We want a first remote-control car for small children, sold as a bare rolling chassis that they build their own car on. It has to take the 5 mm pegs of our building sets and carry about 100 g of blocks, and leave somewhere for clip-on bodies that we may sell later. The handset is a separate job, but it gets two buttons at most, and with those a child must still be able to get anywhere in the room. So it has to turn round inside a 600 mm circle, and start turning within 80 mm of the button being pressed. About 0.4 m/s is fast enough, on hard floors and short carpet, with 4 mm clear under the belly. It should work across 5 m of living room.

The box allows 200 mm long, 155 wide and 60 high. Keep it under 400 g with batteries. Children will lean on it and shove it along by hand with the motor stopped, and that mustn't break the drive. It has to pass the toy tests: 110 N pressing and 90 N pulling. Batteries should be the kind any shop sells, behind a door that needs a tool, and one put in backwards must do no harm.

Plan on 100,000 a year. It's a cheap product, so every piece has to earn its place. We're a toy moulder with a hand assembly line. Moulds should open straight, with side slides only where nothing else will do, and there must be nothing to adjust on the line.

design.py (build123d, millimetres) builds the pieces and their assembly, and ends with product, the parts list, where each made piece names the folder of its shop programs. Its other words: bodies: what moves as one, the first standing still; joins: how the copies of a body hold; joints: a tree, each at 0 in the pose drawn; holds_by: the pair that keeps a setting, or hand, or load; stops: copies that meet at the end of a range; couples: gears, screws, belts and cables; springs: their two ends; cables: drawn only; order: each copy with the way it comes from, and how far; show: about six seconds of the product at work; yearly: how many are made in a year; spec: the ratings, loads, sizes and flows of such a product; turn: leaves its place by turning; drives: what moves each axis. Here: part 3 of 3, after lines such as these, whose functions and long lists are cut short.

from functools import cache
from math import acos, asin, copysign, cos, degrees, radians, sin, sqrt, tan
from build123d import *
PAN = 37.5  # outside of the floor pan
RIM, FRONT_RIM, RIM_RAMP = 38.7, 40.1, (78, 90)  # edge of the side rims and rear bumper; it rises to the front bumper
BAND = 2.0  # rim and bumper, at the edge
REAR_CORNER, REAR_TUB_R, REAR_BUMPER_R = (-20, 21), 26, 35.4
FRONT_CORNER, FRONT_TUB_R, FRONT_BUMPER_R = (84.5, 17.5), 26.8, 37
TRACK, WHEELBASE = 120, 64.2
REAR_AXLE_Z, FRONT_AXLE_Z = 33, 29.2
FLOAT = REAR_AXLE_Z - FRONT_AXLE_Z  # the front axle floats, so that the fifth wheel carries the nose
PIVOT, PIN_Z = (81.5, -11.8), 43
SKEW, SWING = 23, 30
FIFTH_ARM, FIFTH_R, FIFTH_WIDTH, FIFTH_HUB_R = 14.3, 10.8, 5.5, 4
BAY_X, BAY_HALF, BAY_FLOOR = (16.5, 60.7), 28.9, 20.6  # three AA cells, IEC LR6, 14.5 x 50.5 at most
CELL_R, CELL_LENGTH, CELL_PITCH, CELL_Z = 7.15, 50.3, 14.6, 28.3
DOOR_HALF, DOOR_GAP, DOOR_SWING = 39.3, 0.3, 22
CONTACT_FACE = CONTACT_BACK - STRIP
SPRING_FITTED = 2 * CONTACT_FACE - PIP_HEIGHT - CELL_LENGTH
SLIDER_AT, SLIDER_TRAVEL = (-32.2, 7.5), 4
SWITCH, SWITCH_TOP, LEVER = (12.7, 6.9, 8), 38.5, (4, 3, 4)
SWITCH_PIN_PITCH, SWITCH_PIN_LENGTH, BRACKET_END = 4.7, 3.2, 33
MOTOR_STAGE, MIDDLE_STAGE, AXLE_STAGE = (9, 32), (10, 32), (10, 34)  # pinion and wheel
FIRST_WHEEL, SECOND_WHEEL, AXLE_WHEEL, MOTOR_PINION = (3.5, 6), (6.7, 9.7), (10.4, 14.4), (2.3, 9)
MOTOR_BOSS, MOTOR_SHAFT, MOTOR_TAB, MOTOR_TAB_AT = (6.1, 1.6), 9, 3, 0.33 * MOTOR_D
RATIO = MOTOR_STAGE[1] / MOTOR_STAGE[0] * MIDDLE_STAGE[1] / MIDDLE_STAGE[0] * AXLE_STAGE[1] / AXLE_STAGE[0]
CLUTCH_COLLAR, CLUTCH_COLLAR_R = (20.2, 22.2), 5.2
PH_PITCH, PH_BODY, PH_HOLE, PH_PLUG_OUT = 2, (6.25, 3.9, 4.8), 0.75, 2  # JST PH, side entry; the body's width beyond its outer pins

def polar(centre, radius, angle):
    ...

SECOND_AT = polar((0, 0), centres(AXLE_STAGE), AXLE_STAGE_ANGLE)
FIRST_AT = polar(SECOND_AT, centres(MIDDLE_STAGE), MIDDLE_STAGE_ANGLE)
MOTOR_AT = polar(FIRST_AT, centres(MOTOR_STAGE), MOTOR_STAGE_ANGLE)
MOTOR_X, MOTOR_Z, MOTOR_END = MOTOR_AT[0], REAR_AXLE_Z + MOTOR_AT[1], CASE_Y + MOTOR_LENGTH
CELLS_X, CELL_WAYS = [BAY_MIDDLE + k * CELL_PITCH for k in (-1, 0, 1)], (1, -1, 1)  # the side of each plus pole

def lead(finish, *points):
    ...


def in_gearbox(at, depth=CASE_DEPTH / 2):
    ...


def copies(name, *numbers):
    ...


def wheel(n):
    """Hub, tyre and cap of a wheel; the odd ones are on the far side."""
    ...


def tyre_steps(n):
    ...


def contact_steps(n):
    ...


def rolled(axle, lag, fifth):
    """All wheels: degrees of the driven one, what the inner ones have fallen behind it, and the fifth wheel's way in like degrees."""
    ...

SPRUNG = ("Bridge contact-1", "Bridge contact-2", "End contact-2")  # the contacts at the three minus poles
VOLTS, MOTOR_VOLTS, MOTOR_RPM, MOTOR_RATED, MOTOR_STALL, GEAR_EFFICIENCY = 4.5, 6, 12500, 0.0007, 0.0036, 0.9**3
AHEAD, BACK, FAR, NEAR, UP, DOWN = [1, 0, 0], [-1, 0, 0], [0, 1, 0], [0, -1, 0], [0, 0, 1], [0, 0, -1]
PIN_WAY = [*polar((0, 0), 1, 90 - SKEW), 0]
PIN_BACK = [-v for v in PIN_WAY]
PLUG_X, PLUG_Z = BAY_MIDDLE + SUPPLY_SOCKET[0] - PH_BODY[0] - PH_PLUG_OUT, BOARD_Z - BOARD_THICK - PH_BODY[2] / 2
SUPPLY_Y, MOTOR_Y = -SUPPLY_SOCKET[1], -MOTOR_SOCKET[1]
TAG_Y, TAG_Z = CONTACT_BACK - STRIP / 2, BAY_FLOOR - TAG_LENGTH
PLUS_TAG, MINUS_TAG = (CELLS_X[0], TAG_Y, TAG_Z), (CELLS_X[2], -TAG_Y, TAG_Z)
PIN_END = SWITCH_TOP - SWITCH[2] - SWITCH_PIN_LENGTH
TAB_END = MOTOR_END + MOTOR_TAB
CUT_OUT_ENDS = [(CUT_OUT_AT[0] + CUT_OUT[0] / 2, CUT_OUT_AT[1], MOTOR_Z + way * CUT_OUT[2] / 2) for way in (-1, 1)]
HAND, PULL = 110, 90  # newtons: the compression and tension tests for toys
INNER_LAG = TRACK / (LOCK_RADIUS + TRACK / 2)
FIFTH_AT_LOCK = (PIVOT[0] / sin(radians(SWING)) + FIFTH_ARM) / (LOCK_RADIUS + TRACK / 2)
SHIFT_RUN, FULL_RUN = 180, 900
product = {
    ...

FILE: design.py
    "joins": [
        ["Hub-1", "Axle-1", "press"], ["Hub-2", "Front axle-1", "press"],
        *[[f"Tyre-{n}", wheel(n)[0], "press"] for n in range(1, 5)],  # stretched on
        *[[f"Hub cap-{n}", wheel(n)[0], "glue"] for n in range(1, 5)],
        ["Clutch collar-1", "Clutch hub-1", "weld"], ["Motor pinion-1", "Motor shaft-1", "press"], ["Motor-1", "Gearbox case-1", "press"],
        *[[name, "Gearbox case-1", "press"] for name in copies("Gear pin", 1, 2)],
        ["Fifth-wheel hub-1", "Fifth-wheel pin-1", "press"], ["Fifth-wheel tyre-1", "Fifth-wheel hub-1", "overmould"],
        ["Slider-1", "Switch lever-1", "press"], ["Door nut-1", "Chassis-1", "press"], ["Battery door-1", "Chassis-1", "snap"],
        *[[name, "Chassis-1", "press"] for name in ("End contact-1", *SPRUNG)],  # barbs in the grooves
        *[[f"Cell spring-{n + 1}", name, "solder"] for n, name in enumerate(SPRUNG)],
        ["Motor capacitor-1", "Motor-1", "solder"], ["Motor cut-out-1", "Motor-1", "glue"],
        ["Socket-1", "Receiver board-1", "solder"], ["Supply socket-1", "Receiver board-1", "solder"],
        ["Plug-1", "Socket-1", "press"], ["Supply plug-1", "Supply socket-1", "press"],  # the plug's own friction lock
    ],
    "joints": [
        {"name": "rear axle", "type": "hinge", "on": "frame", "moves": "driven wheel", "at": [0, 0, REAR_AXLE_Z], "axis": NEAR},
        {"name": "free rear wheel", "type": "hinge", "on": "driven wheel", "moves": "free rear wheel", "at": [0, -TRACK / 2, REAR_AXLE_Z],
         "axis": NEAR},
        {"name": "second gear", "type": "hinge", "on": "frame", "moves": "second gear", "at": in_gearbox(SECOND_AT), "axis": NEAR},
        {"name": "first gear", "type": "hinge", "on": "frame", "moves": "first gear", "at": in_gearbox(FIRST_AT), "axis": NEAR},
        {"name": "motor", "type": "hinge", "on": "frame", "moves": "rotor", "at": in_gearbox(MOTOR_AT, 0), "axis": NEAR},
        {"name": "front axle", "type": "turn-slide", "on": "frame", "moves": "front wheel", "at": [WHEELBASE, 0, FRONT_AXLE_Z], "axis": UP,
         "about": NEAR, "range": {"slide": [0, FLOAT]}, "holds_by": "load"},
        {"name": "free front wheel", "type": "hinge", "on": "front wheel", "moves": "free front wheel", "at": [WHEELBASE, -TRACK / 2, FRONT_AXLE_Z],
         "axis": NEAR},
        {"name": "steer", "type": "hinge", "on": "frame", "moves": "carrier", "at": [*PIVOT, PIN_Z], "axis": DOWN, "range": [-SKEW, SWING - SKEW],
         "holds_by": "load"},
        {"name": "fifth wheel", "type": "hinge", "on": "carrier", "moves": "fifth wheel", "at": [*polar(PIVOT, FIFTH_ARM, 90 - SKEW), PIN_Z],
         "axis": PIN_BACK},
        {"name": "power", "type": "slide", "on": "frame", "moves": "slider", "at": [*SLIDER_AT, SWITCH_TOP], "axis": NEAR,
         "range": [0, SLIDER_TRAVEL], "holds_by": ["Switch lever-1", "Slide switch-1"]},
    ],
    "stops": [
        *[{"joint": "steer", "at": at, "between": ["Fifth-wheel pin-1", "Fifth-wheel retainer-1"]} for at in (-SKEW, SWING - SKEW)],
        *[{"joint": "front axle.slide", "at": at, "between": ["Front axle-1", housing]} for at, housing in ((0, "Deck-1"), (FLOAT, "Chassis-1"))],
    ],
    "couples": [
        {"follows": "second gear", "drive": "rear axle", "ratio": -AXLE_STAGE[1] / AXLE_STAGE[0], "between": ["Second gear-1", "Axle gear-1"]},
        {"follows": "first gear", "drive": "second gear", "ratio": -MIDDLE_STAGE[1] / MIDDLE_STAGE[0], "between": ["First gear-1", "Second gear-1"]},
        {"follows": "motor", "drive": "first gear", "ratio": -MOTOR_STAGE[1] / MOTOR_STAGE[0], "between": ["Motor pinion-1", "First gear-1"]},
    ],
    "springs": [
        *[{"copy": f"Cell spring-{n + 1}", "from": ["frame", [x, -way * CONTACT_FACE, CELL_Z]],
           "to": ["frame", [x, way * (SPRING_FITTED - CONTACT_FACE), CELL_Z]]} for n, (x, way) in enumerate(zip(CELLS_X, CELL_WAYS))],
        {"copy": "Clutch spring-1", "from": ["driven wheel", in_gearbox((0, 0), AXLE_WHEEL[1])],
         "to": ["driven wheel", in_gearbox((0, 0), CLUTCH_COLLAR[0])]},
    ],
    # 39 to 1, greased. With 4.5 V at the motor the axle turns at 240 rpm unloaded; on a level floor the car makes about 0.4 m/s.
    # The tyre slips at 0.8 N, before the motor stalls. When a child pushes the car, the clutch holds the teeth to 11 N and the motor to 0.6 A.
    "drives": [{"joint": "rear axle", "by": ["Motor-1", "Motor shaft-1"], "rated": round(MOTOR_RATED * RATIO * GEAR_EFFICIENCY, 3),
                "peak": round(MOTOR_STALL * VOLTS / MOTOR_VOLTS * RATIO * GEAR_EFFICIENCY, 3),
                "speed": round(6 * MOTOR_RPM * VOLTS / MOTOR_VOLTS / RATIO)}],
    # Rails: 4.5 V, 0.16 to 0.3 A running and 0.7 A at stall, from three AA cells through the slide switch, the three-pole supply plug, the board's
    # polarity guard and its resettable fuse (holds 0.3 A, trips at 0.6 A); 3.0 V, 30 mA, from the board's regulator for radio and decoder.
    # Motor: a bridge of four MOSFETs (4 A), by the red and black leads of the two-pole motor plug (2 A). The decoder ramps it up over a second,
    # so that the one driven wheel doesn't slew the nose, and brakes it when the signal is lost. The handset is a unit of its own
    # A thermal cut-out on the motor's can opens its red lead at 70 degrees Celsius, also when the cells are too weak to trip the fuse.
    # The red lead goes to the motor's plus tab: with plus on it the motor turns clockwise, seen on its shaft, and the car goes ahead.
    # The slide switch lies in the plus lead and cuts everything. There is no holding brake, encoder, sensor or fan.
    "cables": [
        lead("red", (PLUS_TAG, DOWN), ((PLUS_TAG[0] - 7.5, TAG_Y, 11.5), BACK), ((-20, 27, 18), BACK), ((SLIDER_AT[0] - 1, 14, 18), NEAR),
             ((SLIDER_AT[0] - 0.4, SLIDER_AT[1] - SWITCH_PIN_PITCH, PIN_END), UP)),
        lead("red", ((SLIDER_AT[0], SLIDER_AT[1], PIN_END), DOWN), ((SLIDER_AT[0], 15.5, 20.8), FAR), ((-22, 24.5, 21.5), AHEAD),
             ((-4, 12, 17), [0.6, -0.8, -0.2]), ((12, SUPPLY_Y + PH_PITCH, PLUG_Z), AHEAD), ((PLUG_X, SUPPLY_Y + PH_PITCH, PLUG_Z), AHEAD)),
        lead("black", (MINUS_TAG, DOWN), ((MINUS_TAG[0] - 7.5, -TAG_Y, 11.5), BACK), ((20, -22, 8), BACK), ((10, -10, 5), FAR),
             ((15, SUPPLY_Y - PH_PITCH, PLUG_Z), AHEAD), ((PLUG_X, SUPPLY_Y - PH_PITCH, PLUG_Z), AHEAD)),
        lead("red", ((PLUG_X, MOTOR_Y - 1, PLUG_Z), BACK), ((-7, MOTOR_Y - 1, 6), BACK), (CUT_OUT_ENDS[0], UP)),
        lead("red", (CUT_OUT_ENDS[1], UP), ((-16, 25.5, MOTOR_Z + MOTOR_TAB_AT), BACK),
             ((MOTOR_X, TAB_END, MOTOR_Z + MOTOR_TAB_AT), NEAR)),
        lead("black", ((PLUG_X, MOTOR_Y + 1, PLUG_Z), BACK), ((0, 14, 10), [-0.7, 0.7, 0]), ((-16, 25, MOTOR_Z - MOTOR_TAB_AT), BACK),
             ((MOTOR_X, TAB_END, MOTOR_Z - MOTOR_TAB_AT), NEAR)),
    ],
    "order": [
        {"put": ["Chassis-1"]},
        {"put": ["End contact-1"], "from": UP, "travel": 25},
        *[step for n in range(3) for step in contact_steps(n)],
        {"put": ["Door nut-1"], "from": DOWN, "travel": 15},
        {"group": "fifth wheel", "steps": [
            {"put": ["Fifth-wheel hub-1"]}, {"put": ["Fifth-wheel tyre-1"], "from": PIN_BACK, "travel": 8},  # moulded on
            {"put": ["Fifth-wheel pin-1"], "from": PIN_WAY, "travel": 25}, {"put": ["Fifth-wheel carrier-1"], "from": PIN_BACK, "travel": 8}]},
        {"put": ["@fifth wheel"], "from": DOWN, "travel": 35},
        {"put": ["Fifth-wheel retainer-1"], "from": DOWN, "travel": 25},
        {"group": "switch", "steps": [{"put": ["Slide switch-1", "Switch lever-1"]}, {"put": ["Slider-1"], "from": UP, "travel": 8}]},
        {"put": ["@switch"], "from": DOWN, "travel": 25},
        {"group": "clutch", "steps": [
            {"put": ["Clutch hub-1"]},
            *[{"put": [name], "from": NEAR, "travel": 15} for name in ("Axle gear-1", "Clutch spring-1", "Clutch collar-1")]]},
        {"group": "rear axle", "steps": [
            {"put": ["Axle-1"]}, {"put": ["Free hub-1"], "from": FAR, "travel": 125}, *tyre_steps(2),
            {"put": ["Axle spacer-1"], "from": FAR, "travel": 105}]},
        *[{"group": f"wheel {n}", "steps": [{"put": wheel(n)[:1]}, *tyre_steps(n)]} for n in (1, 3)],
        # The pinion is pressed on once the motor sits, flush with the shaft's end; the axle goes through the closed gearbox.
        {"group": "drive", "steps": [
            {"put": ["Gearbox case-1"]}, {"put": ["Motor-1", "Motor shaft-1"], "from": FAR, "travel": 25},
            {"put": ["Motor pinion-1"], "from": NEAR, "travel": 18}, {"put": ["Motor capacitor-1"], "from": FAR, "travel": 5},
            {"put": ["Motor cut-out-1"], "from": AHEAD, "travel": 10},
            {"put": copies("Gear pin", 1, 2), "from": NEAR, "travel": 20},
            {"put": ["First gear-1"], "from": NEAR, "travel": 18}, {"put": ["Second gear-1"], "from": NEAR, "travel": 18},
            {"put": ["@clutch"], "from": NEAR, "travel": 18}, {"put": ["Gearbox lid-1"], "from": NEAR, "travel": 15},
            {"put": copies("Gearbox screw", 1, 2), "from": NEAR, "travel": 10}, {"put": ["@rear axle"], "from": NEAR, "travel": 95},
            {"put": ["Axle bush-1"], "from": FAR, "travel": 25}, {"put": ["@wheel 1"], "from": FAR, "travel": 20}]},

        {"put": ["@drive"], "from": DOWN, "travel": 45},
        {"group": "front axle", "steps": [
            {"put": ["Front axle-1"]}, {"put": ["Free hub-2"], "from": FAR, "travel": 125}, *tyre_steps(4),
            {"put": ["@wheel 3"], "from": FAR, "travel": 20}]},
        {"put": ["@front axle"], "from": DOWN, "travel": 35},
        {"group": "receiver", "steps": [{"put": ["Receiver board-1"]}, {"put": ["Socket-1", "Supply socket-1"], "from": DOWN, "travel": 6}]},
        {"put": ["@receiver"], "from": DOWN, "travel": 12},
        {"put": copies("Board screw", 1, 2), "from": DOWN, "travel": 10},
        {"put": ["Plug-1", "Supply plug-1"], "from": BACK, "travel": 5.2},
        {"put": [*copies("Front lamp", 1, 2), *copies("Rear lamp", 1, 2)], "from": DOWN, "travel": 15},
        {"put": ["Deck-1"], "from": DOWN, "travel": 45},
        {"put": copies("Housing screw", 1, 2, 3, 4, 5, 6), "from": UP, "travel": 25},
        *[{"put": [name], "from": UP, "travel": 25} for name in copies("Cell", 1, 2, 3)],
        {"put": ["Battery door-1"], "turn": {"at": [BAY_X[0] + DOOR_GAP, 0, PAN], "axis": NEAR, "angle": DOOR_SWING},
         "from": [cos(radians(DOOR_SWING)), 0, sin(radians(DOOR_SWING))], "travel": 20},
        {"put": ["Door screw-1"], "from": UP, "travel": 12},
    ],
    "show": [
        {"move": {"power": SLIDER_TRAVEL}, "seconds": 0.5},
        {"move": {"steer": -SKEW, "front axle.slide": FLOAT, **rolled(SHIFT_RUN, 0, SHIFT_RUN)}, "seconds": 0.8, "steady": True},
        {"move": rolled(FULL_RUN, 0, FULL_RUN), "seconds": 1.9, "steady": True},
        {"move": {"steer": SWING - SKEW, **rolled(FULL_RUN - SHIFT_RUN, INNER_LAG * SHIFT_RUN / 2, FULL_RUN - SHIFT_RUN)},
         "seconds": 0.8, "steady": True},
        {"move": rolled(0, INNER_LAG * (FULL_RUN - SHIFT_RUN / 2), (1 - FIFTH_AT_LOCK) * (FULL_RUN - SHIFT_RUN)), "seconds": 1.9, "steady": True},
        {"move": {"power": 0, "steer": 0, "front axle.slide": 0}, "seconds": 0.5},
    ],
    # The mass with cells is an estimate.
    "spec": {"grams": 320, "volts": VOLTS, "size": [177, 138, 54], "loads": [
        *[{"on": f"Tyre-{n}", "newtons": HAND / 2, "way": DOWN} for n in (1, 2)], {"on": "Fifth-wheel tyre-1", "newtons": HAND, "way": DOWN},
        {"on": "Fifth-wheel tyre-1", "newtons": 0.8 * HAND, "way": PIN_WAY},
        {"on": "Chassis-1", "newtons": PULL, "way": BACK, "at": [REAR_CORNER[0] - REAR_BUMPER_R + BAND, 0, RIM - 3]},
        {"on": "Chassis-1", "newtons": PULL, "way": AHEAD, "at": [FRONT_CORNER[0] + FRONT_BUMPER_R - BAND, 0, FRONT_RIM - 3]}]},
}
